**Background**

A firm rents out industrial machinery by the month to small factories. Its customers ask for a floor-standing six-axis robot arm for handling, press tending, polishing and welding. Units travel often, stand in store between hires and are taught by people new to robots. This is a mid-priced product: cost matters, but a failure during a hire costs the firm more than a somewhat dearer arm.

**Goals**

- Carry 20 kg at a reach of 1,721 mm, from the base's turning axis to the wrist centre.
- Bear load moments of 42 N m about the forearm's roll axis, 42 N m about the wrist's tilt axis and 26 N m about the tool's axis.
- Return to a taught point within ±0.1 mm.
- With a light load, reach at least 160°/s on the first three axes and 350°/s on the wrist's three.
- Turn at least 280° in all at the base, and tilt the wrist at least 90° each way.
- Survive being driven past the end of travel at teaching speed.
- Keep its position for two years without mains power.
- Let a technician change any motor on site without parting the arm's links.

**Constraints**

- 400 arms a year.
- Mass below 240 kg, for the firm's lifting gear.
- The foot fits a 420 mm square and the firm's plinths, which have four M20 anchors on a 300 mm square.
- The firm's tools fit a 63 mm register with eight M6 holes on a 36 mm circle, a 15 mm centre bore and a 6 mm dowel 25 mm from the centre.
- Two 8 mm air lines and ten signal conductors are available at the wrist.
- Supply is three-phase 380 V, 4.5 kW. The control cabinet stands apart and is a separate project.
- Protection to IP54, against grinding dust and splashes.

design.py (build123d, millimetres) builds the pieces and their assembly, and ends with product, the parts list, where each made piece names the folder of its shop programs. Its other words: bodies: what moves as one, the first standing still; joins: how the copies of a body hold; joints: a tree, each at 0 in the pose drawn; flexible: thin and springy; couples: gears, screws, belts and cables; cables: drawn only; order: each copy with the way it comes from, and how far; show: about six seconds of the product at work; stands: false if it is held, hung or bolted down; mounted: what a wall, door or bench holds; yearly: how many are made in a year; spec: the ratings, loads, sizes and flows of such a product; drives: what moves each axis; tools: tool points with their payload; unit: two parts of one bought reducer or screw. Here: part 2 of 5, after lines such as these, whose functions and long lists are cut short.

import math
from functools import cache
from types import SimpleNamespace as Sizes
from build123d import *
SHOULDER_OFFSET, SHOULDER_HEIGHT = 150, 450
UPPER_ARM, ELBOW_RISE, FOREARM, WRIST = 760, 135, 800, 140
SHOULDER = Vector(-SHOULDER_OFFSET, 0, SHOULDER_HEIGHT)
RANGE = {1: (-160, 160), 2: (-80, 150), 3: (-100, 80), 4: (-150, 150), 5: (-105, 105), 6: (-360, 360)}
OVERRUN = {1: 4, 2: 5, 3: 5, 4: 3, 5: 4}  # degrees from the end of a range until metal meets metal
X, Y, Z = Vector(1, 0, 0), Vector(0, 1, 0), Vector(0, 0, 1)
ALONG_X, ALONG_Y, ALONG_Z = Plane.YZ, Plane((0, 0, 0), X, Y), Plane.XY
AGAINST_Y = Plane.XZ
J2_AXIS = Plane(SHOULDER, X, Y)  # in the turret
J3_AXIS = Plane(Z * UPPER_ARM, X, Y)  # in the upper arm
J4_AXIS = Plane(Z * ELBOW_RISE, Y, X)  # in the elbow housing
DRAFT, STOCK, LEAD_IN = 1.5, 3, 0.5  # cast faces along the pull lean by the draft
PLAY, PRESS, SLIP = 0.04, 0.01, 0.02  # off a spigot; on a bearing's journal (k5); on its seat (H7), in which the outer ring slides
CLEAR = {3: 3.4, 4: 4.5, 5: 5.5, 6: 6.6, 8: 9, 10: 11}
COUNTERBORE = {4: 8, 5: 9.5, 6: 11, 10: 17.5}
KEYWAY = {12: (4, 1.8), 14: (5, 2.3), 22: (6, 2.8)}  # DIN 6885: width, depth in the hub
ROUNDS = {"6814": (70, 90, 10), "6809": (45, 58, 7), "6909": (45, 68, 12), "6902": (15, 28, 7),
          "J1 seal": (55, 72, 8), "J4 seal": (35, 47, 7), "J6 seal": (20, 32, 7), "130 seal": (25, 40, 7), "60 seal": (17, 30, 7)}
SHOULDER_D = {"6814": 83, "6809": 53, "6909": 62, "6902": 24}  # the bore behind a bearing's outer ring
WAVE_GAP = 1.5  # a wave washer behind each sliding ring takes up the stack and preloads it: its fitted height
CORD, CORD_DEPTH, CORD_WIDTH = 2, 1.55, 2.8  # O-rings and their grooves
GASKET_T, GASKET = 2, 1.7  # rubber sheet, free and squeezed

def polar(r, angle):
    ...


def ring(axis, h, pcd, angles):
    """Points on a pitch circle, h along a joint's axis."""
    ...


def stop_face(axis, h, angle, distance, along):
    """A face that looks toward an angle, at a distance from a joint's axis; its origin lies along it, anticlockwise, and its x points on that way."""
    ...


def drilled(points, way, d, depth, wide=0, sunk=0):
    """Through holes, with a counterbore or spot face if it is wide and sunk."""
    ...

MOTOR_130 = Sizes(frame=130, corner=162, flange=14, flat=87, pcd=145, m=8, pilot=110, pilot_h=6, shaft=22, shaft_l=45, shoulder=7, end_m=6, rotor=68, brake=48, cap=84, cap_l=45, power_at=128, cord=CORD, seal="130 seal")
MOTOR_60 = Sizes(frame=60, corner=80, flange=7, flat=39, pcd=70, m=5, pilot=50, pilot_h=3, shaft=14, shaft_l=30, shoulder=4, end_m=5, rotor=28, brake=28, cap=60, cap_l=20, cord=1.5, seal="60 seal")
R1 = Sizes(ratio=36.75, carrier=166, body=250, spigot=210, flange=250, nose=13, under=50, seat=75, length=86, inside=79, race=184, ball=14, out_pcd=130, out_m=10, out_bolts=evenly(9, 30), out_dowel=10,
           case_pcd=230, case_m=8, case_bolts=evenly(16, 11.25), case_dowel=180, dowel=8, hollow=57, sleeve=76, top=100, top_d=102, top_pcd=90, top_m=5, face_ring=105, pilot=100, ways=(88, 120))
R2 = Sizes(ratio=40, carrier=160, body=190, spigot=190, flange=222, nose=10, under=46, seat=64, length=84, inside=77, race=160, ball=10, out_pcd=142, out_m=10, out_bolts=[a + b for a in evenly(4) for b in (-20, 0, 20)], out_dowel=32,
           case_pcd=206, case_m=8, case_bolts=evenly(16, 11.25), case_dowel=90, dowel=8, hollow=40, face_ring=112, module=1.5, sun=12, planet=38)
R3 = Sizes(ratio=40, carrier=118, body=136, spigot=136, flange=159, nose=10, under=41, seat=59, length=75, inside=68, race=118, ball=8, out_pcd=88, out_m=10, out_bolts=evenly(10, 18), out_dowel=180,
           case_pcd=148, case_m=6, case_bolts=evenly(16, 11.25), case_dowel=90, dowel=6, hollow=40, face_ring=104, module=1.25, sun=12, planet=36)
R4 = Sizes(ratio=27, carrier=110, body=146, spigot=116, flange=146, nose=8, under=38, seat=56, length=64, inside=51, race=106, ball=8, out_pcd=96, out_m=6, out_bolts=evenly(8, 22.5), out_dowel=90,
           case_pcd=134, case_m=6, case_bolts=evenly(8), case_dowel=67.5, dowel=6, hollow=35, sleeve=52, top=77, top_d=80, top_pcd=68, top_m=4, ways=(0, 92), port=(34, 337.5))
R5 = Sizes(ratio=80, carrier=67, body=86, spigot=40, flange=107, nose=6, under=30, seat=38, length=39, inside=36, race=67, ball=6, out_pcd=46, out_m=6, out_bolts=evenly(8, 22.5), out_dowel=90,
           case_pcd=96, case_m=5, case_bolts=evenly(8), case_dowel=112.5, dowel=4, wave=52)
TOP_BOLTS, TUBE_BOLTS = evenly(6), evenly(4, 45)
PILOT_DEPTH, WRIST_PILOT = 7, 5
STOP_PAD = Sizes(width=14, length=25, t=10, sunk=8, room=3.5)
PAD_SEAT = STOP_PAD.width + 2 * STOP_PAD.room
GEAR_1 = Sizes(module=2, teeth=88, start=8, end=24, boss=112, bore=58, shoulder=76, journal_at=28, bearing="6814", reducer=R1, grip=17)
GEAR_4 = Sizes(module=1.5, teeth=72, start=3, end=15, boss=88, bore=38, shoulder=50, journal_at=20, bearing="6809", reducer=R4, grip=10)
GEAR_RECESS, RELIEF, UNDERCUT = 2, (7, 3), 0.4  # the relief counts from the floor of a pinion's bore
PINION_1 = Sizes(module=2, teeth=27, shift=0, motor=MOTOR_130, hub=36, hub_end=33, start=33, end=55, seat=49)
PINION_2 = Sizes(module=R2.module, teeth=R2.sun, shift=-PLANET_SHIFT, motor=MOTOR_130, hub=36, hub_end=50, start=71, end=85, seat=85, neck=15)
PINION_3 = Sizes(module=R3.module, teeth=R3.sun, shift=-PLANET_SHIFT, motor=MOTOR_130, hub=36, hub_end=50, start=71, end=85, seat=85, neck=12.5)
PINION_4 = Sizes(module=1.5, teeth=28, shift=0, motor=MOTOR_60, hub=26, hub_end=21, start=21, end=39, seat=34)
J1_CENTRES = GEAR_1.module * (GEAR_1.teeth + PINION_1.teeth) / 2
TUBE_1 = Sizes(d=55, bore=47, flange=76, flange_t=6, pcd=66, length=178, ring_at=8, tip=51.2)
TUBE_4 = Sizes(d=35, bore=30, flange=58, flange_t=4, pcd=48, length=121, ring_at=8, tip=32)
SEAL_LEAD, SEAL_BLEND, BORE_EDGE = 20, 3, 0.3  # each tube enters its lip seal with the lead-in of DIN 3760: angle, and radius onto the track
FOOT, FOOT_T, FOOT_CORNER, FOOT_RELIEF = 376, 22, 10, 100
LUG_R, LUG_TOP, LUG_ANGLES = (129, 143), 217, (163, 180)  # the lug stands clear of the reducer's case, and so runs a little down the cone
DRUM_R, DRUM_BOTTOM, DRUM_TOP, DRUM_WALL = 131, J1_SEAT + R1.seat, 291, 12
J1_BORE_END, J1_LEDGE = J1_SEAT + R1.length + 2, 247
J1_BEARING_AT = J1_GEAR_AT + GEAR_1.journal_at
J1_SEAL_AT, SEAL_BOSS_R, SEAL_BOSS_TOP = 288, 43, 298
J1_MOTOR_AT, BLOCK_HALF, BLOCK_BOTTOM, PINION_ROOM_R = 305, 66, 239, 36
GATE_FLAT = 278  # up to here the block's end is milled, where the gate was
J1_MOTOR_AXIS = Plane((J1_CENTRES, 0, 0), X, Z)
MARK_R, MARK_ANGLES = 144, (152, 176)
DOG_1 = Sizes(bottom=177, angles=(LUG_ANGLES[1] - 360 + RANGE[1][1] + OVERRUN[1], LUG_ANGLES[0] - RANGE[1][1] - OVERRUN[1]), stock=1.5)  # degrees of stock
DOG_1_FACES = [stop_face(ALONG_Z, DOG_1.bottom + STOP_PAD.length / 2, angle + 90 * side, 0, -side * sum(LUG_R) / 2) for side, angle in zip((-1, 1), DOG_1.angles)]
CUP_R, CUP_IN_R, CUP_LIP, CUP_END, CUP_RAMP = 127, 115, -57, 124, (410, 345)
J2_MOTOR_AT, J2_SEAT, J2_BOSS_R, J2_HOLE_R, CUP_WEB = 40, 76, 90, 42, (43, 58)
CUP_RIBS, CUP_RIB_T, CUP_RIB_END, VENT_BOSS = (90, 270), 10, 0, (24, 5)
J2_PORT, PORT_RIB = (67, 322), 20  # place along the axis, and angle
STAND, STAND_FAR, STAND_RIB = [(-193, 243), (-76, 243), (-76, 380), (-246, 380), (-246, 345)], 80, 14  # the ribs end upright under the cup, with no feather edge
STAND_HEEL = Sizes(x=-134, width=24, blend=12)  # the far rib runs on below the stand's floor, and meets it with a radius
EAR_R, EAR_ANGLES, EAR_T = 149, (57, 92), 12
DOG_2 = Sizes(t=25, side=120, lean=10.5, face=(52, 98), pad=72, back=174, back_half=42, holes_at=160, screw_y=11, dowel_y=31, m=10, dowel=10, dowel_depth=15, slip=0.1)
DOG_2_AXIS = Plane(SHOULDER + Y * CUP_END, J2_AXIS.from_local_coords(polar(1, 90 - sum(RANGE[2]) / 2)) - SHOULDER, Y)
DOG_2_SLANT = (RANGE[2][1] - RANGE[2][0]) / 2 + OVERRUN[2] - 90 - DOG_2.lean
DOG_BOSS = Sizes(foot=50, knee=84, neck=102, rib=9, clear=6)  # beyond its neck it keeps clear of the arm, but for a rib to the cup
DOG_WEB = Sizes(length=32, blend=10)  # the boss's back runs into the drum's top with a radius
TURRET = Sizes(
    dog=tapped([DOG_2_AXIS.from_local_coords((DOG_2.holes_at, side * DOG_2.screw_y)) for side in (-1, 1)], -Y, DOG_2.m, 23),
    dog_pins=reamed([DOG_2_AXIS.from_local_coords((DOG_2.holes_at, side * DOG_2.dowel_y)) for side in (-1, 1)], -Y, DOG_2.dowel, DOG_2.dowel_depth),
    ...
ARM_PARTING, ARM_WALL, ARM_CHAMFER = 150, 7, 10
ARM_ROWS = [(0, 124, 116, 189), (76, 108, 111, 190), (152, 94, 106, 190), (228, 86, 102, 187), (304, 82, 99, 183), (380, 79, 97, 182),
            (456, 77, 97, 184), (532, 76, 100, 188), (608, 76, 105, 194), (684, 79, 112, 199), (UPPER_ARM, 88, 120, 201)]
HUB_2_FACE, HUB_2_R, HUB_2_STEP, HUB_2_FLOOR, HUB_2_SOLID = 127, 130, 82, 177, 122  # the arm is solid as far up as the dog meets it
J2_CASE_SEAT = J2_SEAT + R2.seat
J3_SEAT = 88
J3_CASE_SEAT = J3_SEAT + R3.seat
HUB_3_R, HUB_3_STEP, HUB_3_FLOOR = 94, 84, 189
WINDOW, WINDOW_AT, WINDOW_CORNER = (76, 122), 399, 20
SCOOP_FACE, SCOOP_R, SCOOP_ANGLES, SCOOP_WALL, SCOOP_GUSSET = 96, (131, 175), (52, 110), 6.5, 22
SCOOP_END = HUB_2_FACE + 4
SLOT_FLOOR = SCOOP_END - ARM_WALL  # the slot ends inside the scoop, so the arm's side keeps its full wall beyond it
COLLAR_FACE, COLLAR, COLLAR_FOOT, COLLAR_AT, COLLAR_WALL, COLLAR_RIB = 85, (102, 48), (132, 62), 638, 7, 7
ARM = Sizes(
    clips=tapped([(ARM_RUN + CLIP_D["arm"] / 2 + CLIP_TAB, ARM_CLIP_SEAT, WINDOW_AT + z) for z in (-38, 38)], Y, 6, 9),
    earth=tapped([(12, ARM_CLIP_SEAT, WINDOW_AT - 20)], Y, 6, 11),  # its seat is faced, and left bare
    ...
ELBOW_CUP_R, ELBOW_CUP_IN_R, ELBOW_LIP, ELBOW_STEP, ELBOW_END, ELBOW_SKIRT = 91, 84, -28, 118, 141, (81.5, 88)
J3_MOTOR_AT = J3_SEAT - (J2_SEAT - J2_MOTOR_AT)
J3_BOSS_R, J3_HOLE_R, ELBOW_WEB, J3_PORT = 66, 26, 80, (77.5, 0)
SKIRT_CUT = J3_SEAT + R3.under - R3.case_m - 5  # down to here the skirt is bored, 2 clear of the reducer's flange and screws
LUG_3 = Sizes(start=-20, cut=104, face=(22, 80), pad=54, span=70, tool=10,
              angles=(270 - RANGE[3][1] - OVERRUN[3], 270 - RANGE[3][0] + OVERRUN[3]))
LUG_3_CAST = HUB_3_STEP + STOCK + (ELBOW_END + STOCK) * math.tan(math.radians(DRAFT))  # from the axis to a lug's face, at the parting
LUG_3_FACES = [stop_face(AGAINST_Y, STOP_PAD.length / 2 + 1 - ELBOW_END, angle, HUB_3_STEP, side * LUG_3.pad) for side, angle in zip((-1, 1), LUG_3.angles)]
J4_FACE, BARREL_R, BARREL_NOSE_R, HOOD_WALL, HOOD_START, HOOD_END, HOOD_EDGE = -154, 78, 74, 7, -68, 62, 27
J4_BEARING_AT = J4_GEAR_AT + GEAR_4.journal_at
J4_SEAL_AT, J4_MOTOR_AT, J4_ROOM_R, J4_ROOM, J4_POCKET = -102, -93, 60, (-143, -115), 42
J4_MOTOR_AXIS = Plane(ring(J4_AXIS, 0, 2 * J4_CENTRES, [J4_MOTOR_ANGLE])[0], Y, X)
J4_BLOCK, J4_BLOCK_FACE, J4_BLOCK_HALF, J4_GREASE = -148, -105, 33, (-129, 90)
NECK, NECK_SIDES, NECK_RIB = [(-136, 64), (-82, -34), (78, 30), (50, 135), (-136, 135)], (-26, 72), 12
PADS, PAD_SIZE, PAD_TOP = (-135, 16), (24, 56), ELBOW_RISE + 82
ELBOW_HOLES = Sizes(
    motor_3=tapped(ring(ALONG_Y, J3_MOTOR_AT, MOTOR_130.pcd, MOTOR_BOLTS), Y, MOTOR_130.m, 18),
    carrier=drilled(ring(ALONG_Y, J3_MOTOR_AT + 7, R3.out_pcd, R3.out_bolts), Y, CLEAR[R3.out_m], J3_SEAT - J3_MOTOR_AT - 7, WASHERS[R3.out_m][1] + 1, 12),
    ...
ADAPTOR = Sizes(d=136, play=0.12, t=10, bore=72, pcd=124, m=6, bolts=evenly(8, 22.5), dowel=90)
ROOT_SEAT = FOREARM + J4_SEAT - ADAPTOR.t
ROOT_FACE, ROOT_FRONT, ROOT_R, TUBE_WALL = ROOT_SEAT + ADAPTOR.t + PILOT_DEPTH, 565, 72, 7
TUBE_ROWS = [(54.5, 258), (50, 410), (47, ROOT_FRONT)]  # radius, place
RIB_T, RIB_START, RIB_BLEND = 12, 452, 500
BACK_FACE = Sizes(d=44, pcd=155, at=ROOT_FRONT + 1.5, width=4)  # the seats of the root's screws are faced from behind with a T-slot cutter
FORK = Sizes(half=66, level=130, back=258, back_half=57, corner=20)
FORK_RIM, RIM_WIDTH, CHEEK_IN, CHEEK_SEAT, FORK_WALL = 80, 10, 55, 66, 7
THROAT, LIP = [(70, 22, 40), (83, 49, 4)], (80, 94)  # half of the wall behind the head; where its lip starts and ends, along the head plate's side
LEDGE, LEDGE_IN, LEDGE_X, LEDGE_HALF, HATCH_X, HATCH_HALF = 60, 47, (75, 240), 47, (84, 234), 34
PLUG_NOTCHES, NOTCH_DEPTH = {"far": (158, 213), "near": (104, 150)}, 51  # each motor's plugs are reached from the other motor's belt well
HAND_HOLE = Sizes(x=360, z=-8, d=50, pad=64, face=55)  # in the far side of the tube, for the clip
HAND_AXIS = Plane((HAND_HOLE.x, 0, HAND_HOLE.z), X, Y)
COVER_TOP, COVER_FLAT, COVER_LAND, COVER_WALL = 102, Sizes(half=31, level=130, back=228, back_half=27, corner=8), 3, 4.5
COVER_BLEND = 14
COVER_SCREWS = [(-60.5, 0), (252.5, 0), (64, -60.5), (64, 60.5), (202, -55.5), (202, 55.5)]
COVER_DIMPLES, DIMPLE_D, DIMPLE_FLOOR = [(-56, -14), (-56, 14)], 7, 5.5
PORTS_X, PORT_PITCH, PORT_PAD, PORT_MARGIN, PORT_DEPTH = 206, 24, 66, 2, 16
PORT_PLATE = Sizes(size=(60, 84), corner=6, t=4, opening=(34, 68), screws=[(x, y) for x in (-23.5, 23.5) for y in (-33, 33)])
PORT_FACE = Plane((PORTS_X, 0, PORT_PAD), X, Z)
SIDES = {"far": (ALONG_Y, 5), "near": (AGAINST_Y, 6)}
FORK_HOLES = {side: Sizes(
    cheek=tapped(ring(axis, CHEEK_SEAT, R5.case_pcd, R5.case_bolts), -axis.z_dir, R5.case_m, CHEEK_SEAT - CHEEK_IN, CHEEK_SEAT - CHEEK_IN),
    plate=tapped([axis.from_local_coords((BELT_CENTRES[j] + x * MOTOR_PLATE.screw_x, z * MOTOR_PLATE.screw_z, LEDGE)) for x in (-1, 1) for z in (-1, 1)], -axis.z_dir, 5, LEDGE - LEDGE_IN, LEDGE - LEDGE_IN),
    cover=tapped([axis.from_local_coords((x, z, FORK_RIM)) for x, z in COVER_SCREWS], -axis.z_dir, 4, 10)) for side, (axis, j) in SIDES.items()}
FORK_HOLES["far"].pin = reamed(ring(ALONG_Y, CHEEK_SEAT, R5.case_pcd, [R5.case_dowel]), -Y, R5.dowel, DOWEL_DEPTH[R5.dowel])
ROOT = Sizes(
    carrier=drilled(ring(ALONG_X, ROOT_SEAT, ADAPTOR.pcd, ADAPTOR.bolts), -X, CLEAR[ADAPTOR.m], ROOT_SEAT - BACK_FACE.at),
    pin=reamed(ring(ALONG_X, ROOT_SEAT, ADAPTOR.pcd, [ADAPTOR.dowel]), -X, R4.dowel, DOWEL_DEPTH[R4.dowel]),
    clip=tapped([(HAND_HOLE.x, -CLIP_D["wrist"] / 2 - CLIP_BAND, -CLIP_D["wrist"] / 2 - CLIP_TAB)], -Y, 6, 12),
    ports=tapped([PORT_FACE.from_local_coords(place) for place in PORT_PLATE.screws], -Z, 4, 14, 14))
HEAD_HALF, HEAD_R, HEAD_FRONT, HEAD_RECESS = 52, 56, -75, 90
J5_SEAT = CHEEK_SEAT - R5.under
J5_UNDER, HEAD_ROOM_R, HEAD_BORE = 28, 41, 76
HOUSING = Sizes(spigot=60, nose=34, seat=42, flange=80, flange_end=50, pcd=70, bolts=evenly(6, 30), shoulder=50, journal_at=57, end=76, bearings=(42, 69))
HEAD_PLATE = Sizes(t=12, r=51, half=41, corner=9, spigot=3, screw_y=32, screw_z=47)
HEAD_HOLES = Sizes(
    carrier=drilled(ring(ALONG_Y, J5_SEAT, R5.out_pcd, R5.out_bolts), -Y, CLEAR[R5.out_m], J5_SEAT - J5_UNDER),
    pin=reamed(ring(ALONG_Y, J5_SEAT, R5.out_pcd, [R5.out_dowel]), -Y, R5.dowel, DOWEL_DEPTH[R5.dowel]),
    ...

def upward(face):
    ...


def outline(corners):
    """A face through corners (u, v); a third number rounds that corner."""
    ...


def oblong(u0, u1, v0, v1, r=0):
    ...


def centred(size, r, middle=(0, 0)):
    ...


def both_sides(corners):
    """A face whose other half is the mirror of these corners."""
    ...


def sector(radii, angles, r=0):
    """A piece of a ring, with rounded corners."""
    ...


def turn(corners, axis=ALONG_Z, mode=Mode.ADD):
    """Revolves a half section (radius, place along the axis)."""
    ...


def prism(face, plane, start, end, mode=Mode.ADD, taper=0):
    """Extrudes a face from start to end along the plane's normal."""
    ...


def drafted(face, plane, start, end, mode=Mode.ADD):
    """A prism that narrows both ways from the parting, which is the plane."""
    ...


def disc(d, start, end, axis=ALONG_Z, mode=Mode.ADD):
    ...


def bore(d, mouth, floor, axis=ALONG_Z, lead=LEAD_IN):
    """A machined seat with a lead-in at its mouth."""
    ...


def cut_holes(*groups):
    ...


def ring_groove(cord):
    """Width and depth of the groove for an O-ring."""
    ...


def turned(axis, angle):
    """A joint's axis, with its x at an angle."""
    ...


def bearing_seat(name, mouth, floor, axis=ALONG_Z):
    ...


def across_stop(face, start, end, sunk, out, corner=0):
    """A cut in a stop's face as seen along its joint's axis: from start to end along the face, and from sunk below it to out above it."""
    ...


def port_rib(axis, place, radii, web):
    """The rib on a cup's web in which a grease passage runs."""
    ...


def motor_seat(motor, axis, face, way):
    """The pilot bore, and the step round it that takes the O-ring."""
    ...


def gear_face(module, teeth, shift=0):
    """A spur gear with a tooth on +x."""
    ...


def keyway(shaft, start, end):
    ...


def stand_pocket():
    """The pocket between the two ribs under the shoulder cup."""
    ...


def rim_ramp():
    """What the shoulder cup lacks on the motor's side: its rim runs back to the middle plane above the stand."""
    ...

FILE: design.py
def dog_boss():
    """The buttress behind the cup on which the J2 dog stands"""
    d, b, inner = DOG_2, DOG_BOSS, CUP_IN_R + 3
    flank = lambda y: (d.side + b.clear + y * math.sin(math.radians(DOG_2_SLANT))) / math.cos(math.radians(DOG_2_SLANT))
    with BuildPart() as boss:
        side = Plane(SHOULDER, DOG_2_AXIS.x_dir, DOG_2_AXIS.x_dir.cross(Y))
        prism(outline([(inner - 8, b.foot), (CUP_R + 3, b.foot), (d.back + 2, b.knee), (d.back + 2, b.neck), (inner - 8, b.neck)]), side, -d.back_half - 2, d.back_half + 2)
        prism(both_sides([(inner, b.rib), (flank(b.rib), b.rib, 3), (flank(d.back_half + 2), d.back_half + 2, 3), (d.back + 2, d.back_half + 2, 3)]), DOG_2_AXIS, b.neck - CUP_END, STOCK, taper=DRAFT)
    return boss.part


def dog_web():
    """The dog's boss stands on the drum's wall and carries a share of the shoulder's load; a web with a round throat fills the wedge between them"""
    out, stand = DOG_2_AXIS.x_dir, STAND[1][0] - 4
    wedge = Vector(SHOULDER.X + (DOG_2.back + 2 + (SHOULDER_HEIGHT - DRUM_TOP) * out.Z) / out.X, 0, DRUM_TOP)
    toe, horn = wedge + X * DOG_WEB.length, wedge + out.cross(Y) * DOG_WEB.length
    root = horn - out * (DOG_2.back - DOG_2.holes_at + DOG_WEB.blend)
    with BuildPart() as web:
        prism(outline([(stand, DRUM_TOP - 4), (toe.X, DRUM_TOP - 4), (toe.X, toe.Z), (wedge.X, wedge.Z, DOG_WEB.blend), (horn.X, horn.Z), (root.X, root.Z), (stand, DRUM_TOP + DOG_WEB.length)]),
              AGAINST_Y, STAND_RIB / 2 - STAND_FAR, -DRUM_R)
        disc(2 * DRUM_R, DRUM_BOTTOM, SHOULDER_HEIGHT, mode=Mode.INTERSECT)
    return web.part


def stand_heel():
    """The far rib's heel, which leads its load into the drum"""
    h, floor, low = STAND_HEEL, STAND[0][1] + 2.5, DRUM_BOTTOM + 3
    toe, back = h.x - h.blend - 2, STAND[1][0] - h.width
    with BuildPart() as heel:
        prism(outline([(toe, floor + 4), (toe, floor), (h.x, floor, h.blend), (h.x, low), (back, low), (back, floor + 4)]), AGAINST_Y, h.width - STAND_FAR, -STAND_FAR)
    return heel.part


@cache
def turret_skin():
    slope, rim, under = math.tan(math.radians(DRAFT)), CUP_END + STOCK, DRUM_BOTTOM - STOCK
    with BuildPart() as shoulder:
        drafted(outline(STAND), AGAINST_Y, -STAND_FAR, -CUP_LIP)
        add(stand_pocket(), mode=Mode.SUBTRACT)
        turn([(0, CUP_LIP), (CUP_R + 1 + CUP_LIP * slope, CUP_LIP), (CUP_R + 1, 0), (CUP_R + 1 - rim * slope, rim), (0, rim)], J2_AXIS)
        add(dog_boss())
        prism(rim_ramp(), ALONG_X, -2 * CUP_R - SHOULDER_OFFSET, 0, Mode.SUBTRACT)
        upright = Plane(SHOULDER, X, -Y)
        prism(sector((CUP_R - 8, EAR_R), EAR_ANGLES, 14), upright, 0, -EAR_T, taper=DRAFT)
        prism(sector((CUP_R + 4, EAR_R - 8), (EAR_ANGLES[0] + 7, EAR_ANGLES[1] - 12), 4), upright, -EAR_T, 0, Mode.SUBTRACT, DRAFT)
    with BuildPart() as block:
        prism(oblong(J1_CENTRES - BLOCK_HALF, J1_CENTRES + BLOCK_HALF + 2, -BLOCK_HALF, BLOCK_HALF, 6), ALONG_Z, BLOCK_BOTTOM - 2, J1_MOTOR_AT + STOCK)
        drafted(oblong(0, J1_CENTRES + BLOCK_HALF + 1, BLOCK_BOTTOM - 1, J1_MOTOR_AT + 2 * STOCK), AGAINST_Y, -DRUM_R, DRUM_R, Mode.INTERSECT)
    with BuildPart() as skin:
        turn([(0, under), (LUG_R[0] - STOCK, under), (DRUM_R, DRUM_BOTTOM + 2), (DRUM_R, DRUM_TOP, 3), (SEAL_BOSS_R, DRUM_TOP, 2), (SEAL_BOSS_R, SEAL_BOSS_TOP, 2), (0, SEAL_BOSS_TOP)])
        split(bisect_by=ALONG_Y.offset(rim), keep=Keep.BOTTOM)
        add(block.part)
        prism(sector((LUG_R[0] - STOCK - 1, LUG_R[1]), (DOG_1.angles[0] - DOG_1.stock, DOG_1.angles[1] + DOG_1.stock)), ALONG_Z, DOG_1.bottom, BLOCK_BOTTOM + 2)
        prism(sector((DRUM_R - 3, MARK_R), MARK_ANGLES, 3), ALONG_Z, DRUM_BOTTOM + 3, STAND[0][1] + 3)
        add([shoulder.part, dog_web(), stand_heel()])
    return skin.part


@cache
def turret_rooms():
    """The J1 gear room; the motor's side of the cup; the reducer's side."""
    under, ceiling, neck, hole = DRUM_BOTTOM - STOCK, DRUM_TOP - DRUM_WALL, R1.spigot / 2 - STOCK, TUBE_1.d / 2
    boss = ROUNDS[GEAR_1.bearing][1] / 2 + 9
    with BuildPart() as gears:
        turn([(0, under), (neck, under), (neck, J1_LEDGE, 3), (DRUM_R - DRUM_WALL, J1_LEDGE, 8), (DRUM_R - DRUM_WALL, ceiling, 8),
              (boss + 4, ceiling), (boss, J1_BEARING_AT - 1), (hole, J1_BEARING_AT - 1), (hole, SEAL_BOSS_TOP), (0, SEAL_BOSS_TOP)])
        prism(oblong(-DRUM_R, DRUM_R, CUP_END - DRUM_WALL, DRUM_R), ALONG_Z, under, DRUM_TOP, Mode.SUBTRACT)
        turn([(0, J1_LEDGE), (PINION_ROOM_R, J1_LEDGE, 4), (PINION_ROOM_R, J1_MOTOR_AT + STOCK), (0, J1_MOTOR_AT + STOCK)], J1_MOTOR_AXIS)
    near, far = CUP_WEB
    with BuildPart() as cup:
        turn([(0, CUP_LIP), (CUP_IN_R + 4, CUP_LIP), (CUP_IN_R + 2, 0), (CUP_IN_R, near, 5), (J2_BOSS_R + 2, near), (J2_BOSS_R - 2, J2_MOTOR_AT - STOCK), (J2_HOLE_R - STOCK, J2_MOTOR_AT - STOCK),
              (J2_HOLE_R - STOCK, J2_SEAT + STOCK), (R2.carrier / 2 - STOCK, J2_SEAT + STOCK), (R2.carrier / 2 - STOCK, J2_SEAT + PILOT_DEPTH + STOCK), (J2_BOSS_R - 2, J2_SEAT + PILOT_DEPTH + STOCK),
              (J2_BOSS_R + 2, far, 5), (CUP_IN_R - 1, far, 5), (CUP_IN_R, CUP_END + STOCK), (0, CUP_END + STOCK)], J2_AXIS)
        for angle in CUP_RIBS:
            radial = turned(J2_AXIS, angle)
            prism(outline([(J2_BOSS_R + 3, near + 1), (J2_BOSS_R + 3, near - 3), (CUP_IN_R + 3, CUP_RIB_END), (CUP_IN_R + 3, near + 1)]), Plane(radial.origin, radial.x_dir, -radial.y_dir), -CUP_RIB_T / 2, CUP_RIB_T / 2, Mode.SUBTRACT)
        for vent in TURRET.vents.points:
            turn([(0, 0), (VENT_BOSS[0] / 2 - 1, 0, 1), (VENT_BOSS[0] / 2, VENT_BOSS[1] + 1), (0, VENT_BOSS[1] + 1)], Plane(vent, X, Y), Mode.SUBTRACT)
        port_rib(J2_AXIS, J2_PORT, (J2_BOSS_R - 4, CUP_IN_R + 4), far)
    return gears.part, cup.part


def make_turret():
    with BuildPart() as turret:
        add(turret_skin())
        add(turret_rooms(), mode=Mode.SUBTRACT)
        disc(2 * LUG_R[0], DOG_1.bottom - 1, DRUM_BOTTOM, mode=Mode.SUBTRACT)
        for side, angle, face in zip((-1, 1), DOG_1.angles, DOG_1_FACES):
            prism(sector((LUG_R[0] - 1, LUG_R[1] + 1), sorted((angle, angle + side * 2 * DOG_1.stock))), ALONG_Z, DOG_1.bottom - 1, DRUM_BOTTOM, Mode.SUBTRACT)
            extrude(across_stop(face, -PAD_SEAT, PAD_SEAT, STOP_PAD.sunk, 1), amount=STOP_PAD.length / 2 + STOP_PAD.room, both=True, mode=Mode.SUBTRACT)
        bore(R1.spigot, DRUM_BOTTOM, J1_BORE_END, lead=1)
        bearing_seat(GEAR_1.bearing, J1_BEARING_AT - 1, J1_BEARING_AT + ROUNDS[GEAR_1.bearing][2] + WAVE_GAP)
        disc(SHOULDER_D[GEAR_1.bearing], J1_BEARING_AT, J1_SEAL_AT - 1, mode=Mode.SUBTRACT)
        bore(ROUNDS["J1 seal"][1], J1_SEAL_AT - 1, J1_SEAL_AT + ROUNDS["J1 seal"][2])
        disc(TUBE_1.d + 5, J1_SEAL_AT, SEAL_BOSS_TOP + 1, mode=Mode.SUBTRACT)
        disc(3 * BLOCK_HALF, J1_MOTOR_AT, J1_MOTOR_AT + STOCK + 1, J1_MOTOR_AXIS, Mode.SUBTRACT)
        motor_seat(MOTOR_130, J1_MOTOR_AXIS, J1_MOTOR_AT, -1)
        prism(oblong(BLOCK_HALF, BLOCK_HALF + STOCK, -BLOCK_HALF, BLOCK_HALF), J1_MOTOR_AXIS, DRUM_BOTTOM, GATE_FLAT, Mode.SUBTRACT)
        disc(2 * J2_BOSS_R + 4, J2_MOTOR_AT - STOCK - 1, J2_MOTOR_AT, J2_AXIS, Mode.SUBTRACT)
        motor_seat(MOTOR_130, J2_AXIS, J2_MOTOR_AT, 1)
        disc(2 * J2_BOSS_R + 4, J2_SEAT + PILOT_DEPTH, J2_SEAT + PILOT_DEPTH + STOCK + 1, J2_AXIS, Mode.SUBTRACT)
        bore(R2.carrier, J2_SEAT + PILOT_DEPTH, J2_SEAT, J2_AXIS, 1)
        disc(2 * J2_HOLE_R, J2_MOTOR_AT, J2_SEAT, J2_AXIS, Mode.SUBTRACT)
        split(bisect_by=J2_AXIS.offset(CUP_END), keep=Keep.BOTTOM)  # the cup's rim, the dog's boss and a flat on the drum are one datum face
        cut_holes(*vars(TURRET).values())
    return turret.part


def arm_section(half, inner, outer, wall=0):
    """Half of the arm's section: a chamfered box whose sides lean in from the parting."""
    slope, bevel = math.tan(math.radians(DRAFT)), ARM_CHAMFER - wall / 2
    half, inner, outer = half - wall, inner + wall, outer - wall
    low, high = half - slope * (ARM_PARTING - inner), half - slope * (outer - ARM_PARTING)
    return [(low - bevel, inner), (low, inner + bevel), (half, ARM_PARTING), (high, outer - bevel), (high - bevel, outer)]


def arm_loft(wall=0):
    halves = [(z, arm_section(*row, wall)) for z, *row in ARM_ROWS]
    loft([Plane.XY.offset(z) * outline(side + [(-x, y) for x, y in side[::-1]]) for z, side in halves])


@cache
def upper_arm_skin():
    with BuildPart() as skin:
        arm_loft()
        for (z, *row), way in ((ARM_ROWS[0], Y), (ARM_ROWS[-1], -Y)):
            revolve(Plane.XY.offset(z) * outline([(0, row[1]), *arm_section(*row), (0, row[2])]), Axis((0, 0, z), way), 180)
        prism(sector(SCOOP_R, SCOOP_ANGLES, SCOOP_WALL + 4), AGAINST_Y, -SCOOP_FACE, -SCOOP_END)
        end = turned(AGAINST_Y, SCOOP_ANGLES[1] - 3)
        prism(outline([(0, -SCOOP_FACE - 1), (SCOOP_GUSSET + 9, -ARM_ROWS[2][2] - 3), (0, -ARM_ROWS[2][2] - 8)]), Plane(end.origin, end.y_dir, end.x_dir), SCOOP_R[0] + 6, SCOOP_R[1] - 6)
        step, collar = UPPER_ARM - HUB_3_STEP, COLLAR_AT + COLLAR[1] / 2
        prism(outline([(COLLAR_FACE + 2, collar - 3), (ARM_ROWS[-2][2] + 2, collar - 3), (ARM_ROWS[-2][2] + 2, step)]), ALONG_X, -COLLAR_RIB / 2, COLLAR_RIB / 2)
        for size, y in ((COLLAR_FOOT, ARM_ROWS[-2][2] + 2), (COLLAR, COLLAR_FACE)):
            with BuildSketch(AGAINST_Y.offset(-y)):
                with Locations((0, COLLAR_AT)):
                    SlotOverall(*size)
        loft()
        for axis, r, step, face in ((AGAINST_Y, HUB_2_R, HUB_2_STEP, HUB_2_FACE), (Plane(J3_AXIS.origin, -X, -Y), HUB_3_R, HUB_3_STEP, J3_CASE_SEAT - STOCK)):
            with BuildSketch(axis.offset(-face)):
                Circle(r)
                add(oblong(-2 * r, 2 * r, -2 * r, step))
            extrude(amount=face - COLLAR_FACE, mode=Mode.SUBTRACT)
    return skin.part


def arm_openings(reach):
    """Window, cable slot and collar mouth, from the room out to y = reach."""
    (inner, outer), (first, last) = SCOOP_R, SCOOP_ANGLES
    prism(oblong(-WINDOW[0] / 2, WINDOW[0] / 2, WINDOW_AT - WINDOW[1] / 2, WINDOW_AT + WINDOW[1] / 2, WINDOW_CORNER), AGAINST_Y, -ARM_PARTING, -reach)
    prism(sector((inner + SCOOP_WALL + 0.5, outer - SCOOP_WALL), (first + 3, last - 3), 6), AGAINST_Y, -SLOT_FLOOR, -reach)
    wide, high = (size / 2 - COLLAR_WALL for size in COLLAR)
    prism(oblong(-wide, wide, COLLAR_AT - high, COLLAR_AT + high, high - 1), AGAINST_Y, -ARM_PARTING, -reach)


@cache
def upper_arm_rooms():
    """The hollow of the arm, and the two reducer pockets"""
    with BuildPart() as hollow:
        arm_loft(ARM_WALL)
        for axis, r, face, seat in ((ALONG_Y, HUB_2_R, HUB_2_FACE, R2.case_pcd / 2 + 14), (J3_AXIS, HUB_3_R, J3_CASE_SEAT, R3.case_pcd / 2 + 14)):
            turn([(0, 0), (r + ARM_WALL + 1, 0), (r + ARM_WALL + 1, face + ARM_WALL), (seat, face + 30), (seat, 2 * ARM_PARTING), (0, 2 * ARM_PARTING)], axis, Mode.SUBTRACT)
        prism(oblong(-FOOT, FOOT, HUB_2_SOLID, UPPER_ARM - HUB_3_STEP - ARM_WALL - 1), AGAINST_Y, -2 * ARM_PARTING, 0, Mode.INTERSECT)
        arm_openings(COLLAR_FACE - 1)
        for boss in ARM.clips.points + [ARM.earth.points[0] - Y * 2]:
            turn([(0, 0), (9, 0, 1), (15, 14), (0, 14)], Plane(boss, X, Y), Mode.SUBTRACT)
    with BuildPart() as shoulder:
        turn([(0, HUB_2_FACE), (R2.flange / 2 + 3.5, HUB_2_FACE), (R2.flange / 2 + 3.5, J2_CASE_SEAT - STOCK), (R2.spigot / 2 - STOCK, J2_CASE_SEAT - STOCK), (R2.spigot / 2 - STOCK, HUB_2_FLOOR, 10), (0, HUB_2_FLOOR)], ALONG_Y)
    with BuildPart() as elbow:
        turn([(0, J3_CASE_SEAT - STOCK), (R3.spigot / 2 - STOCK, J3_CASE_SEAT - STOCK), (R3.spigot / 2 - STOCK, HUB_3_FLOOR, 10), (0, HUB_3_FLOOR)], J3_AXIS)
    return hollow.part, shoulder.part, elbow.part


def make_upper_arm():
    with BuildPart() as arm:
        add(upper_arm_skin())
        for room in upper_arm_rooms():
            add(room, mode=Mode.SUBTRACT)
        disc(R2.flange + 4, J2_CASE_SEAT - STOCK - 1, J2_CASE_SEAT, ALONG_Y, Mode.SUBTRACT)
        bore(R2.spigot, J2_CASE_SEAT, J2_SEAT + R2.length + 1, ALONG_Y, 1)
        disc(R3.flange + 4, J3_CASE_SEAT - STOCK - 1, J3_CASE_SEAT, J3_AXIS, Mode.SUBTRACT)
        bore(R3.spigot, J3_CASE_SEAT, J3_SEAT + R3.length + 1, J3_AXIS, 1)
        disc(22, -STOCK, 0, Plane(ARM.earth.points[0], X, Y), Mode.SUBTRACT)
        cut_holes(*vars(ARM).values())
    return arm.part


def neck_pocket():
    """The pocket between the two ribs in front of the elbow cup."""
    (front, top), (_, bottom), *_ = NECK
    return oblong(NECK_SIDES[0] + NECK_RIB, NECK_SIDES[1] - NECK_RIB, bottom - 5, top - 5, 4), front - 20, -50


def hood_bay():
    """The open bay under the hood, where the J4 motor and the cables lie. A wall closes the hood's end above them."""
    motor, face = J4_MOTOR_AXIS.origin, J4_MOTOR_AT + STOCK
    with BuildPart() as bay:
        turn([(0, face), (BARREL_R - HOOD_WALL, face, 8), (BARREL_R - HOOD_WALL, HOOD_END + 40), (0, HOOD_END + 40)], J4_AXIS)
        prism(oblong(-BARREL_R, BARREL_R, ELBOW_RISE + HOOD_EDGE, PAD_TOP), ALONG_X, HOOD_END - HOOD_WALL, HOOD_END + 40, Mode.SUBTRACT)
        prism(oblong(J4_BLOCK_FACE - 10, NECK_SIDES[0], 40, ELBOW_RISE + HOOD_EDGE, 3), ALONG_X, HOOD_START, HOOD_END + 40)
        prism(oblong(J4_BLOCK_FACE - 10, motor.Y + J4_BLOCK_HALF + 2, 40, motor.Z + J4_BLOCK_HALF + 2, 3), ALONG_X, face, HOOD_END + 40)
        prism(outline([(NECK[3][0] - 25, 60), (HOOD_END + 40, 60), (HOOD_END + 40, ELBOW_RISE + HOOD_EDGE), (HOOD_END + 1, ELBOW_RISE + HOOD_EDGE), (NECK[3][0] - 25, ELBOW_RISE - 10)]), AGAINST_Y, -BARREL_R - 5, 0)
    return bay.part


def elbow_lug(side, angle):
    """A corner on the elbow's cup, as cast."""
    face = stop_face(ALONG_Z, 0, angle, LUG_3_CAST, side)
    corners = [face.origin + face.x_dir * along for along in (-1, LUG_3.face[1] + STOCK)]
    return outline([(corners[0].X, corners[0].Y), (corners[1].X, corners[1].Y, 8), polar(ELBOW_CUP_R - 2, angle + side * LUG_3.span), polar(ELBOW_CUP_R / 2, angle + side * LUG_3.span / 2)])


@cache
def elbow_skin():
    slope, motor, outer = math.tan(math.radians(DRAFT)), J4_MOTOR_AXIS.origin, ELBOW_SKIRT[1]
    with BuildPart() as skin:
        drafted(outline(NECK), AGAINST_Y, -NECK_SIDES[1], -NECK_SIDES[0])
        face, start, end = neck_pocket()
        prism(face, ALONG_X, start, end, Mode.SUBTRACT)
        turn([(0, J4_FACE - STOCK), (BARREL_NOSE_R, J4_FACE - STOCK), (BARREL_NOSE_R, J4_FACE + 8), (BARREL_R, J4_FACE + 14), (BARREL_R, HOOD_END, 3), (0, HOOD_END)], J4_AXIS)
        block = oblong(J4_BLOCK - 1, J4_MOTOR_AT + 2 * STOCK, motor.Z - J4_BLOCK_HALF - 1.5, motor.Z + J4_BLOCK_HALF + 1.5, 3)
        prism(block, AGAINST_Y, -motor.Y - J4_BLOCK_HALF, -J4_BLOCK_FACE, taper=DRAFT)
        turn([(0, 0), (10, 0, 1), (11, -20), (0, -20)], Plane(ELBOW_HOLES.vent.points[0], X, Y))
        for x in PADS:
            prism(oblong(x - PAD_SIZE[0] / 2, x + PAD_SIZE[0] / 2, -PAD_SIZE[1] / 2, PAD_SIZE[1] / 2, 8), ALONG_Z, PAD_TOP - 14, PAD_TOP)
        add(hood_bay(), mode=Mode.SUBTRACT)
        clip = ELBOW_HOLES.clip.points[0]
        prism(oblong(clip.X - 8, clip.X + 8, 70, clip.Z + 8, 7), AGAINST_Y, -clip.Y, 1 - NECK_SIDES[1])
        turn([(0, ELBOW_LIP), (ELBOW_CUP_R + 1 + ELBOW_LIP * slope, ELBOW_LIP, 2), (ELBOW_CUP_R + 1, 0), (ELBOW_CUP_R + 1 - ELBOW_STEP * slope, ELBOW_STEP - 1), (outer, ELBOW_STEP),
              (outer - 0.5, ELBOW_END + STOCK), (0, ELBOW_END + STOCK)], ALONG_Y)
        for side, angle in zip((-1, 1), LUG_3.angles):
            drafted(elbow_lug(side, angle), AGAINST_Y, -ELBOW_END - STOCK, -LUG_3.start)
    return skin.part


@cache
def elbow_rooms():
    """Both sides of the cup; the J4 gear room"""
    face, hole, lip, skirt = J3_MOTOR_AT - STOCK, J3_HOLE_R - STOCK, J3_SEAT + PILOT_DEPTH + STOCK, ELBOW_SKIRT[0] - STOCK
    with BuildPart() as cup:
        turn([(0, ELBOW_LIP), (ELBOW_CUP_IN_R + 1, ELBOW_LIP), (ELBOW_CUP_IN_R, face), (hole, face), (hole, J3_SEAT + STOCK), (R3.carrier / 2 - STOCK, J3_SEAT + STOCK), (R3.carrier / 2 - STOCK, lip),
              (J3_BOSS_R, lip), (J3_BOSS_R + 2, ELBOW_WEB, 4), (skirt, ELBOW_WEB, 4), (skirt, ELBOW_END + STOCK), (0, ELBOW_END + STOCK)], ALONG_Y)
        port_rib(ALONG_Y, J3_PORT, (J3_BOSS_R - 2, ELBOW_SKIRT[0] + 3), ELBOW_WEB)
    (front, back), neck = J4_ROOM, R4.spigot / 2 - STOCK
    with BuildPart() as gears:
        turn([(0, J4_FACE - STOCK), (neck, J4_FACE - STOCK), (neck, front - 3), (J4_ROOM_R, front), (J4_ROOM_R, back, 3), (TUBE_4.d / 2 - 1, back), (TUBE_4.d / 2 - 1, J4_MOTOR_AT + STOCK), (0, J4_MOTOR_AT + STOCK)], J4_AXIS)
        disc(MOTOR_60.pilot - 2 - 2 * STOCK, J4_MOTOR_AT - J4_POCKET + STOCK, J4_MOTOR_AT + STOCK, J4_MOTOR_AXIS)
    return cup.part, gears.part


def motor_4_face():
    motor = J4_MOTOR_AXIS.origin
    return oblong(J4_BLOCK_FACE - 8, motor.Y + J4_BLOCK_HALF - 1.5, motor.Z - J4_BLOCK_HALF - 14, motor.Z + J4_BLOCK_HALF - 1, 5.5)


def lug_3_cuts(face):
    """What is milled off a J3 lug, each with the y that it reaches down to: the face, and the pad's seat."""
    first, last = (along - LUG_3.pad for along in LUG_3.face)
    return ((across_stop(face, first, last + 2 * LUG_3.tool, 0, 2 * LUG_3.tool, LUG_3.tool / 2 + 1), LUG_3.cut),
            (across_stop(face, -PAD_SEAT / 2, PAD_SEAT / 2, STOP_PAD.sunk, STOP_PAD.sunk, STOP_PAD.room), face.origin.Y - STOP_PAD.length / 2))

def make_elbow_housing():
    with BuildPart() as elbow:
        add(elbow_skin())
        add(elbow_rooms(), mode=Mode.SUBTRACT)
        disc(MOTOR_130.corner + 3, J3_MOTOR_AT - STOCK - 1, J3_MOTOR_AT, ALONG_Y, Mode.SUBTRACT)
        motor_seat(MOTOR_130, ALONG_Y, J3_MOTOR_AT, 1)
        disc(2 * J3_BOSS_R + 6, J3_SEAT + PILOT_DEPTH, J3_SEAT + PILOT_DEPTH + STOCK + 1, ALONG_Y, Mode.SUBTRACT)
        bore(R3.carrier, J3_SEAT + PILOT_DEPTH, J3_SEAT, ALONG_Y, 1)
        disc(2 * J3_HOLE_R, J3_MOTOR_AT, J3_SEAT, ALONG_Y, Mode.SUBTRACT)
        split(bisect_by=ALONG_Y.offset(ELBOW_END), keep=Keep.BOTTOM)
        bore(2 * ELBOW_SKIRT[0], ELBOW_END, SKIRT_CUT, ALONG_Y)
        for face in LUG_3_FACES:
            for cut, floor in lug_3_cuts(face):
                extrude(Pos(Y * (floor - face.origin.Y)) * cut, amount=ELBOW_END + 1 - floor, dir=Y, mode=Mode.SUBTRACT)
        disc(2 * BARREL_R, J4_FACE - STOCK - 1, J4_FACE, J4_AXIS, Mode.SUBTRACT)
        bore(R4.spigot, J4_FACE, J4_ROOM[0], J4_AXIS, 1)
        bearing_seat(GEAR_4.bearing, J4_ROOM[1], J4_BEARING_AT + ROUNDS[GEAR_4.bearing][2] + WAVE_GAP, J4_AXIS)
        disc(SHOULDER_D[GEAR_4.bearing], J4_BEARING_AT, J4_SEAL_AT - 1, J4_AXIS, Mode.SUBTRACT)
        bore(ROUNDS["J4 seal"][1], J4_SEAL_AT - 1, J4_SEAL_AT + ROUNDS["J4 seal"][2], J4_AXIS)
        disc(TUBE_4.d + 4, J4_SEAL_AT, J4_MOTOR_AT + STOCK + 1, J4_AXIS, Mode.SUBTRACT)
        prism(motor_4_face(), ALONG_X, J4_MOTOR_AT, J4_MOTOR_AT + STOCK + 1, Mode.SUBTRACT)
        motor_seat(MOTOR_60, J4_MOTOR_AXIS, J4_MOTOR_AT, -1)
        disc(MOTOR_60.pilot - 2, J4_MOTOR_AT - J4_POCKET, J4_MOTOR_AT, J4_MOTOR_AXIS, Mode.SUBTRACT)
        cut_holes(*vars(ELBOW_HOLES).values())
    return elbow.part


def fork_outline(s, grow=0):
    """The fork and its covers seen from the side: round at the wrist, tapering behind."""
    half, back, back_half = s.half + grow, s.back + grow, s.back_half + grow
    with BuildSketch() as sketch:
        with BuildLine():
            ThreePointArc((0, half), (-half, 0), (0, -half))
            Polyline((0, -half), (s.level, -half), (back, -back_half), (back, back_half), (s.level, half), (0, half))
        make_face()
        fillet(sketch.vertices().group_by(Axis.X)[-1], s.corner + grow)
    return upward(sketch.sketch.face())


def tube_section(inset, start, end):
    """Half of the forearm's tube, which narrows toward the root."""
    rows = [(r - inset, x) for r, x in TUBE_ROWS]
    with BuildSketch() as sketch:
        with BuildLine():
            Spline(*rows)
            Polyline(rows[-1], (rows[-1][0], end), (0, end), (0, start), (rows[0][0], start), rows[0])
        make_face()
    return sketch.sketch.face()


def fork_gap(front):
    """Its two lips are the J5 stops: each meets a flat side of the head plate."""
    side = 90 - RANGE[5][1] - OVERRUN[5]
    first, last = (Vector(polar(HEAD_R, side)) + Vector(polar(along, side + 90)) for along in LIP)
    return both_sides([*THROAT, (first.X, first.Y, 2), (last.X, last.Y), (front, last.Y)])


@cache
def forearm_skin():
    rim = FORK_RIM + STOCK
    with BuildPart() as skin:
        drafted(fork_outline(FORK, FORK_RIM * math.tan(math.radians(DRAFT))), AGAINST_Y, -rim, rim)
        length, width = (size / 2 + PORT_MARGIN for size in PORT_PLATE.size)
        drafted(oblong(PORTS_X - length - 1, PORTS_X + length + 1, PORT_PAD - 14, PORT_PAD + STOCK + 1), AGAINST_Y, -width, width)
        turn(tube_section(0, FORK.back - 10, ROOT_FRONT + 1), ALONG_X)
        turn([(0, ROOT_FRONT), (ROOT_R, ROOT_FRONT, 2), (ROOT_R, ROOT_FACE + STOCK), (0, ROOT_FACE + STOCK)], ALONG_X)
        turn([(0, 30), (HAND_HOLE.pad / 2 + 2, 30), (HAND_HOLE.pad / 2, HAND_HOLE.face + 2, 1), (0, HAND_HOLE.face + 2)], HAND_AXIS)
        rib = outline([(RIB_START - 70, 45), (ROOT_FRONT + 3, 42), (ROOT_FRONT + 3, ROOT_R - 1.5), (ROOT_FRONT - 6, ROOT_R - 1.5, 30), (RIB_START, 50, RIB_BLEND), (RIB_START - 70, 49)])
        for way in (Y, Z, -Y, -Z):
            prism(rib, Plane((0, 0, 0), X, X.cross(way)), -RIB_T / 2, RIB_T / 2)
    return skin.part


@cache
def forearm_rooms():
    """The gap of the fork with both belt wells; the motor room with the tube"""
    rim, step = FORK_RIM + STOCK, LEDGE_X[0] - 5
    with BuildPart() as wells:
        prism(fork_outline(FORK, -RIM_WIDTH), AGAINST_Y, LEDGE + STOCK, rim)
        prism(oblong(-FORK.back, step, -FORK.back, FORK.back), AGAINST_Y, LEDGE, CHEEK_SEAT + STOCK, Mode.SUBTRACT)
        mirror(about=Plane.XZ)
    with BuildPart() as motors:
        prism(fork_outline(FORK, 1 - FORK_WALL), AGAINST_Y, -LEDGE_IN, LEDGE_IN)
        prism(Pos(FORK_WALL, 0) * fork_gap(-FORK.back), AGAINST_Y, -FORK_RIM, FORK_RIM, Mode.SUBTRACT)
    with BuildPart() as room:
        prism(fork_gap(-FORK.half - 10), AGAINST_Y, -CHEEK_IN, CHEEK_IN)
        disc(R5.body - 2 * STOCK, -rim, rim, ALONG_Y)
        add(wells.part)
        prism(oblong(*HATCH_X, -HATCH_HALF, HATCH_HALF, 6), AGAINST_Y, -rim, rim)
        for side, (axis, _) in SIDES.items():
            prism(oblong(*PLUG_NOTCHES[side], -NOTCH_DEPTH, 0, 5), AGAINST_Y, -axis.z_dir.Y * LEDGE_IN / 2, -axis.z_dir.Y * (LEDGE + 2 * STOCK))
        add(motors.part)
        turn(tube_section(TUBE_WALL + 1, FORK.back - 20, ROOT_FACE + STOCK), ALONG_X)
        disc(ADAPTOR.d - 2 * STOCK, ROOT_SEAT + STOCK, ROOT_FACE + STOCK, ALONG_X)
        disc(HAND_HOLE.d - 2 * STOCK, 0, HAND_HOLE.face + 2, HAND_AXIS)
        turn([(0, 0), (8, 0, 1), (9.5, 36), (0, 36)], Plane(ROOT.clip.points[0], X, -Y), Mode.SUBTRACT)
    return room.part


def port_outline(grow=0):
    return centred([size + 2 * grow for size in PORT_PLATE.size], PORT_PLATE.corner + grow)


def port_opening():
    return centred(PORT_PLATE.opening, 8)


def make_forearm():
    with BuildPart() as arm:
        add(forearm_skin())
        add(forearm_rooms(), mode=Mode.SUBTRACT)
        disc(2 * ROOT_R + 10, ROOT_FACE, ROOT_FACE + STOCK + 1, ALONG_X, Mode.SUBTRACT)
        bore(ADAPTOR.d, ROOT_FACE, ROOT_SEAT, ALONG_X)
        for centre in ring(ALONG_X, BACK_FACE.at, BACK_FACE.pcd, ADAPTOR.bolts):
            disc(BACK_FACE.d, -BACK_FACE.width, 0, Plane(centre, Y, X), Mode.SUBTRACT)
        disc(HAND_HOLE.pad + 6, HAND_HOLE.face, HAND_HOLE.face + STOCK, HAND_AXIS, Mode.SUBTRACT)
        bore(HAND_HOLE.d, HAND_HOLE.face, 20, HAND_AXIS)
        prism(port_outline(4 * PORT_MARGIN), PORT_FACE, 0, 2 * STOCK, Mode.SUBTRACT)
        prism(port_opening(), PORT_FACE, -PORT_DEPTH, 0, Mode.SUBTRACT)
        for side, (axis, _) in SIDES.items():
            prism(fork_outline(FORK, 5), axis, FORK_RIM, FORK_RIM + STOCK + 1, Mode.SUBTRACT)
            disc(R5.flange + 2, CHEEK_SEAT, FORK_RIM, axis, Mode.SUBTRACT)
            bore(R5.body, CHEEK_SEAT, CHEEK_IN - 1, axis)
            prism(oblong(*LEDGE_X, -LEDGE_HALF, LEDGE_HALF, 8), axis, LEDGE, FORK_RIM, Mode.SUBTRACT)
            cut_holes(*vars(FORK_HOLES[side]).values())
        cut_holes(*vars(ROOT).values())
    return arm.part


def head_section(crown=0):
    """The head seen from the tool: round flanks, and four ears for the screws."""
    p = HEAD_PLATE
    top = [(p.half, HEAD_R, p.corner)] + [(0, HEAD_R + crown)] * bool(crown) + [(-p.half, HEAD_R, p.corner)]
    with BuildSketch() as section:
        Circle(p.r)
        add(outline(top + [(-y, -z, *r) for y, z, *r in top]))
        fillet([v for v in section.vertices() if abs(math.hypot(v.X, v.Y) - p.r) < 0.01 and abs(abs(v.X) - p.half) < 0.01], 12)
    return upward(section.sketch.face())


@cache
def head_skin():
    slope = math.tan(math.radians(DRAFT))
    with BuildPart() as skin:
        turn([(0, -HEAD_HALF), (HEAD_R + 1, -HEAD_HALF, 2), (HEAD_R + 1 + HEAD_HALF * slope, 0), (HEAD_R + 1, HEAD_HALF, 2), (0, HEAD_HALF)], ALONG_Y)
        prism(head_section(HEAD_PLATE.half * slope), ALONG_X, HEAD_FRONT - STOCK, 0)
    return skin.part


@cache
def head_room():
    """The mitre gears' room, with its three mouths"""
    recess, under = HEAD_RECESS / 2 - STOCK, J5_UNDER - STOCK
    with BuildPart() as room:
        turn([(0, -HEAD_HALF), (recess, -HEAD_HALF), (recess, -HOUSING.seat - STOCK), (HOUSING.spigot / 2 - STOCK, -HOUSING.seat - STOCK), (HOUSING.spigot / 2 - STOCK, -HOUSING.seat + 15),
              (HEAD_ROOM_R, -HOUSING.seat + 15, 4), (HEAD_ROOM_R, under, 4), (0, under)], ALONG_Y)
        turn([(0, J5_SEAT + WRIST_PILOT + STOCK), (recess, J5_SEAT + WRIST_PILOT + STOCK), (recess, HEAD_HALF), (0, HEAD_HALF)], ALONG_Y)
        turn([(0, HEAD_FRONT - STOCK), (HEAD_BORE / 2 - STOCK + 0.5, HEAD_FRONT - STOCK), (HEAD_BORE / 2 - STOCK + 0.5, HEAD_FRONT + 14, 4), (22, HEAD_FRONT + 26), (22, -20), (0, -20)], ALONG_X)
    return room.part


def make_wrist_head():
    with BuildPart() as head:
        add(head_skin())
        add(head_room(), mode=Mode.SUBTRACT)
        disc(HEAD_RECESS, J5_SEAT + WRIST_PILOT, HEAD_HALF + 1, ALONG_Y, Mode.SUBTRACT)
        bore(R5.carrier, J5_SEAT + WRIST_PILOT, J5_SEAT, ALONG_Y)
        disc(HEAD_RECESS, HOUSING.seat, HEAD_HALF + 1, AGAINST_Y, Mode.SUBTRACT)
        bore(HOUSING.spigot, HOUSING.seat, -J5_UNDER, AGAINST_Y)
        disc(4 * HEAD_R, HEAD_FRONT - 10, HEAD_FRONT, ALONG_X, Mode.SUBTRACT)
        bore(HEAD_BORE, HEAD_FRONT, HEAD_FRONT + HEAD_PLATE.spigot + 1, ALONG_X)
        cut_holes(*vars(HEAD_HOLES).values())
    return head.part


COVER_HEIGHT = COVER_TOP - FORK_RIM - GASKET
COVER_HOLES = drilled([(x, y, COVER_HEIGHT) for x, y in COVER_SCREWS], -Z, CLEAR[4], COVER_HEIGHT, COUNTERBORE[4], COVER_HEIGHT - COVER_LAND - 0.5)


@cache
def cover_casting():
    """The cover with its sealing face at z = 0."""
    with BuildPart() as cover:
        loft([ALONG_Z.offset(COVER_LAND) * fork_outline(FORK), ALONG_Z.offset(COVER_HEIGHT) * fork_outline(COVER_FLAT)], ruled=True)
        fillet(cover.edges().group_by(Axis.Z)[-1], COVER_BLEND)
        prism(fork_outline(FORK), ALONG_Z, -2, COVER_LAND)
    with BuildPart() as hollow:
        loft([ALONG_Z.offset(-2) * fork_outline(FORK, -RIM_WIDTH + 1), ALONG_Z.offset(COVER_HEIGHT - COVER_WALL) * fork_outline(COVER_FLAT, -1)], ruled=True)
    return cover.part, hollow.part


def make_wrist_cover():
    skin, hollow = cover_casting()
    with BuildPart() as cover:
        add(skin)
        add(hollow, mode=Mode.SUBTRACT)
        split(bisect_by=Plane.XY)
        cut_holes(COVER_HOLES)
        with Locations(*[(x, y, DIMPLE_FLOOR) for x, y in COVER_DIMPLES]):
            Cylinder(DIMPLE_D / 2, COVER_HEIGHT, align=(Align.CENTER, Align.CENTER, Align.MIN), mode=Mode.SUBTRACT)
    return cover.part


# ================================================================ gears, shafts and tubes
def gear_holes(g):
    r = g.reducer
    return drilled(ring(ALONG_Z, g.end, r.top_pcd, TOP_BOLTS), -Z, CLEAR[r.top_m], g.end, COUNTERBORE[r.top_m], g.end - g.grip)


def centre_gear(g):
    """It sits on the reducer's input sleeve, whose face is z = 0."""
    inside, _, width = ROUNDS[g.bearing]
    journal, top = (inside + PRESS) / 2, g.journal_at + width - 0.5
    with BuildPart() as gear:
        prism(gear_face(g.module, g.teeth), ALONG_Z, g.start, g.end)
        turn([(0, -GEAR_RECESS), (g.boss / 2, -GEAR_RECESS), (g.boss / 2, g.start + 1), (g.shoulder / 2, g.start + 1), (g.shoulder / 2, g.journal_at), (journal, g.journal_at),
              (journal, top - LEAD_IN), (journal - LEAD_IN, top), (0, top)])
        bore(g.reducer.top_d, -GEAR_RECESS, 0, lead=0.3)
        disc(g.bore, -1, top + 1, mode=Mode.SUBTRACT)
        cut_holes(gear_holes(g))
    return gear.part


def make_j1_centre_gear():
    return centre_gear(GEAR_1)


def make_j4_centre_gear():
    return centre_gear(GEAR_4)


def relief_size(motor):
    """The groove in which the keyway and the ground bore run out."""
    return motor.shaft + 2 * KEYWAY[motor.shaft][1] + 1


def pinion(p):
    """Keyed to the motor's shaft and drawn against its end by a screw; z = 0 is the motor's flange."""
    m = p.motor
    start = m.shoulder + 1
    with BuildPart() as gear:
        prism(gear_face(p.module, p.teeth, p.shift), ALONG_Z, p.start, p.end)
        turn([(0, start), (p.hub / 2 - LEAD_IN, start), (p.hub / 2, start + LEAD_IN), (p.hub / 2, p.hub_end), (0, p.hub_end)])
        if p.start > p.hub_end:
            disc(p.neck, p.hub_end, p.start)
        bore(m.shaft, start, m.shaft_l)
        keyway(m.shaft, start, m.shaft_l - RELIEF[0])
        disc(relief_size(m), m.shaft_l - RELIEF[0], m.shaft_l - RELIEF[1], mode=Mode.SUBTRACT)
        disc(m.shaft + UNDERCUT, m.shaft_l - RELIEF[0], m.shaft_l, mode=Mode.SUBTRACT)
        disc(CLEAR[m.end_m], start, p.end, mode=Mode.SUBTRACT)
        if p.seat < p.end:
            disc(COUNTERBORE[m.end_m], p.seat, p.end, mode=Mode.SUBTRACT)
    return gear.part


def make_j1_pinion():
    return pinion(PINION_1)


def make_j2_input_gear():
    return pinion(PINION_2)


def make_j3_input_gear():
    return pinion(PINION_3)


def make_j4_pinion():
    return pinion(PINION_4)


def tube_holes(t):
    return drilled(ring(ALONG_Z, -t.flange_t, t.pcd, TUBE_BOLTS), Z, CLEAR[4], t.flange_t)


def seal_lead(t):
    """The length of a tube's lead-in."""
    return (t.d - PLAY - t.tip) / 2 / math.tan(math.radians(SEAL_LEAD))


def cable_tube(t):
    """It keeps the cables off the gears and the grease off the cables; z = 0 is the flange's seat."""
    r, (width, depth) = (t.d - PLAY) / 2, ring_groove(CORD)
    with BuildPart() as tube:
        turn([(t.bore / 2 + 1, -t.flange_t), (t.flange / 2, -t.flange_t), (t.flange / 2, 0), (r, 0), (r, t.ring_at - width / 2), (t.d / 2 - depth, t.ring_at - width / 2), (t.d / 2 - depth, t.ring_at + width / 2),
              (r, t.ring_at + width / 2), (r, t.length - seal_lead(t), SEAL_BLEND), (t.tip / 2, t.length), (t.bore / 2 + BORE_EDGE, t.length), (t.bore / 2, t.length - BORE_EDGE),
              (t.bore / 2, 1 - t.flange_t)])
        cut_holes(tube_holes(t))
    return tube.part


def make_j1_cable_tube():
    return cable_tube(TUBE_1)


def make_j4_cable_tube():
    return cable_tube(TUBE_4)
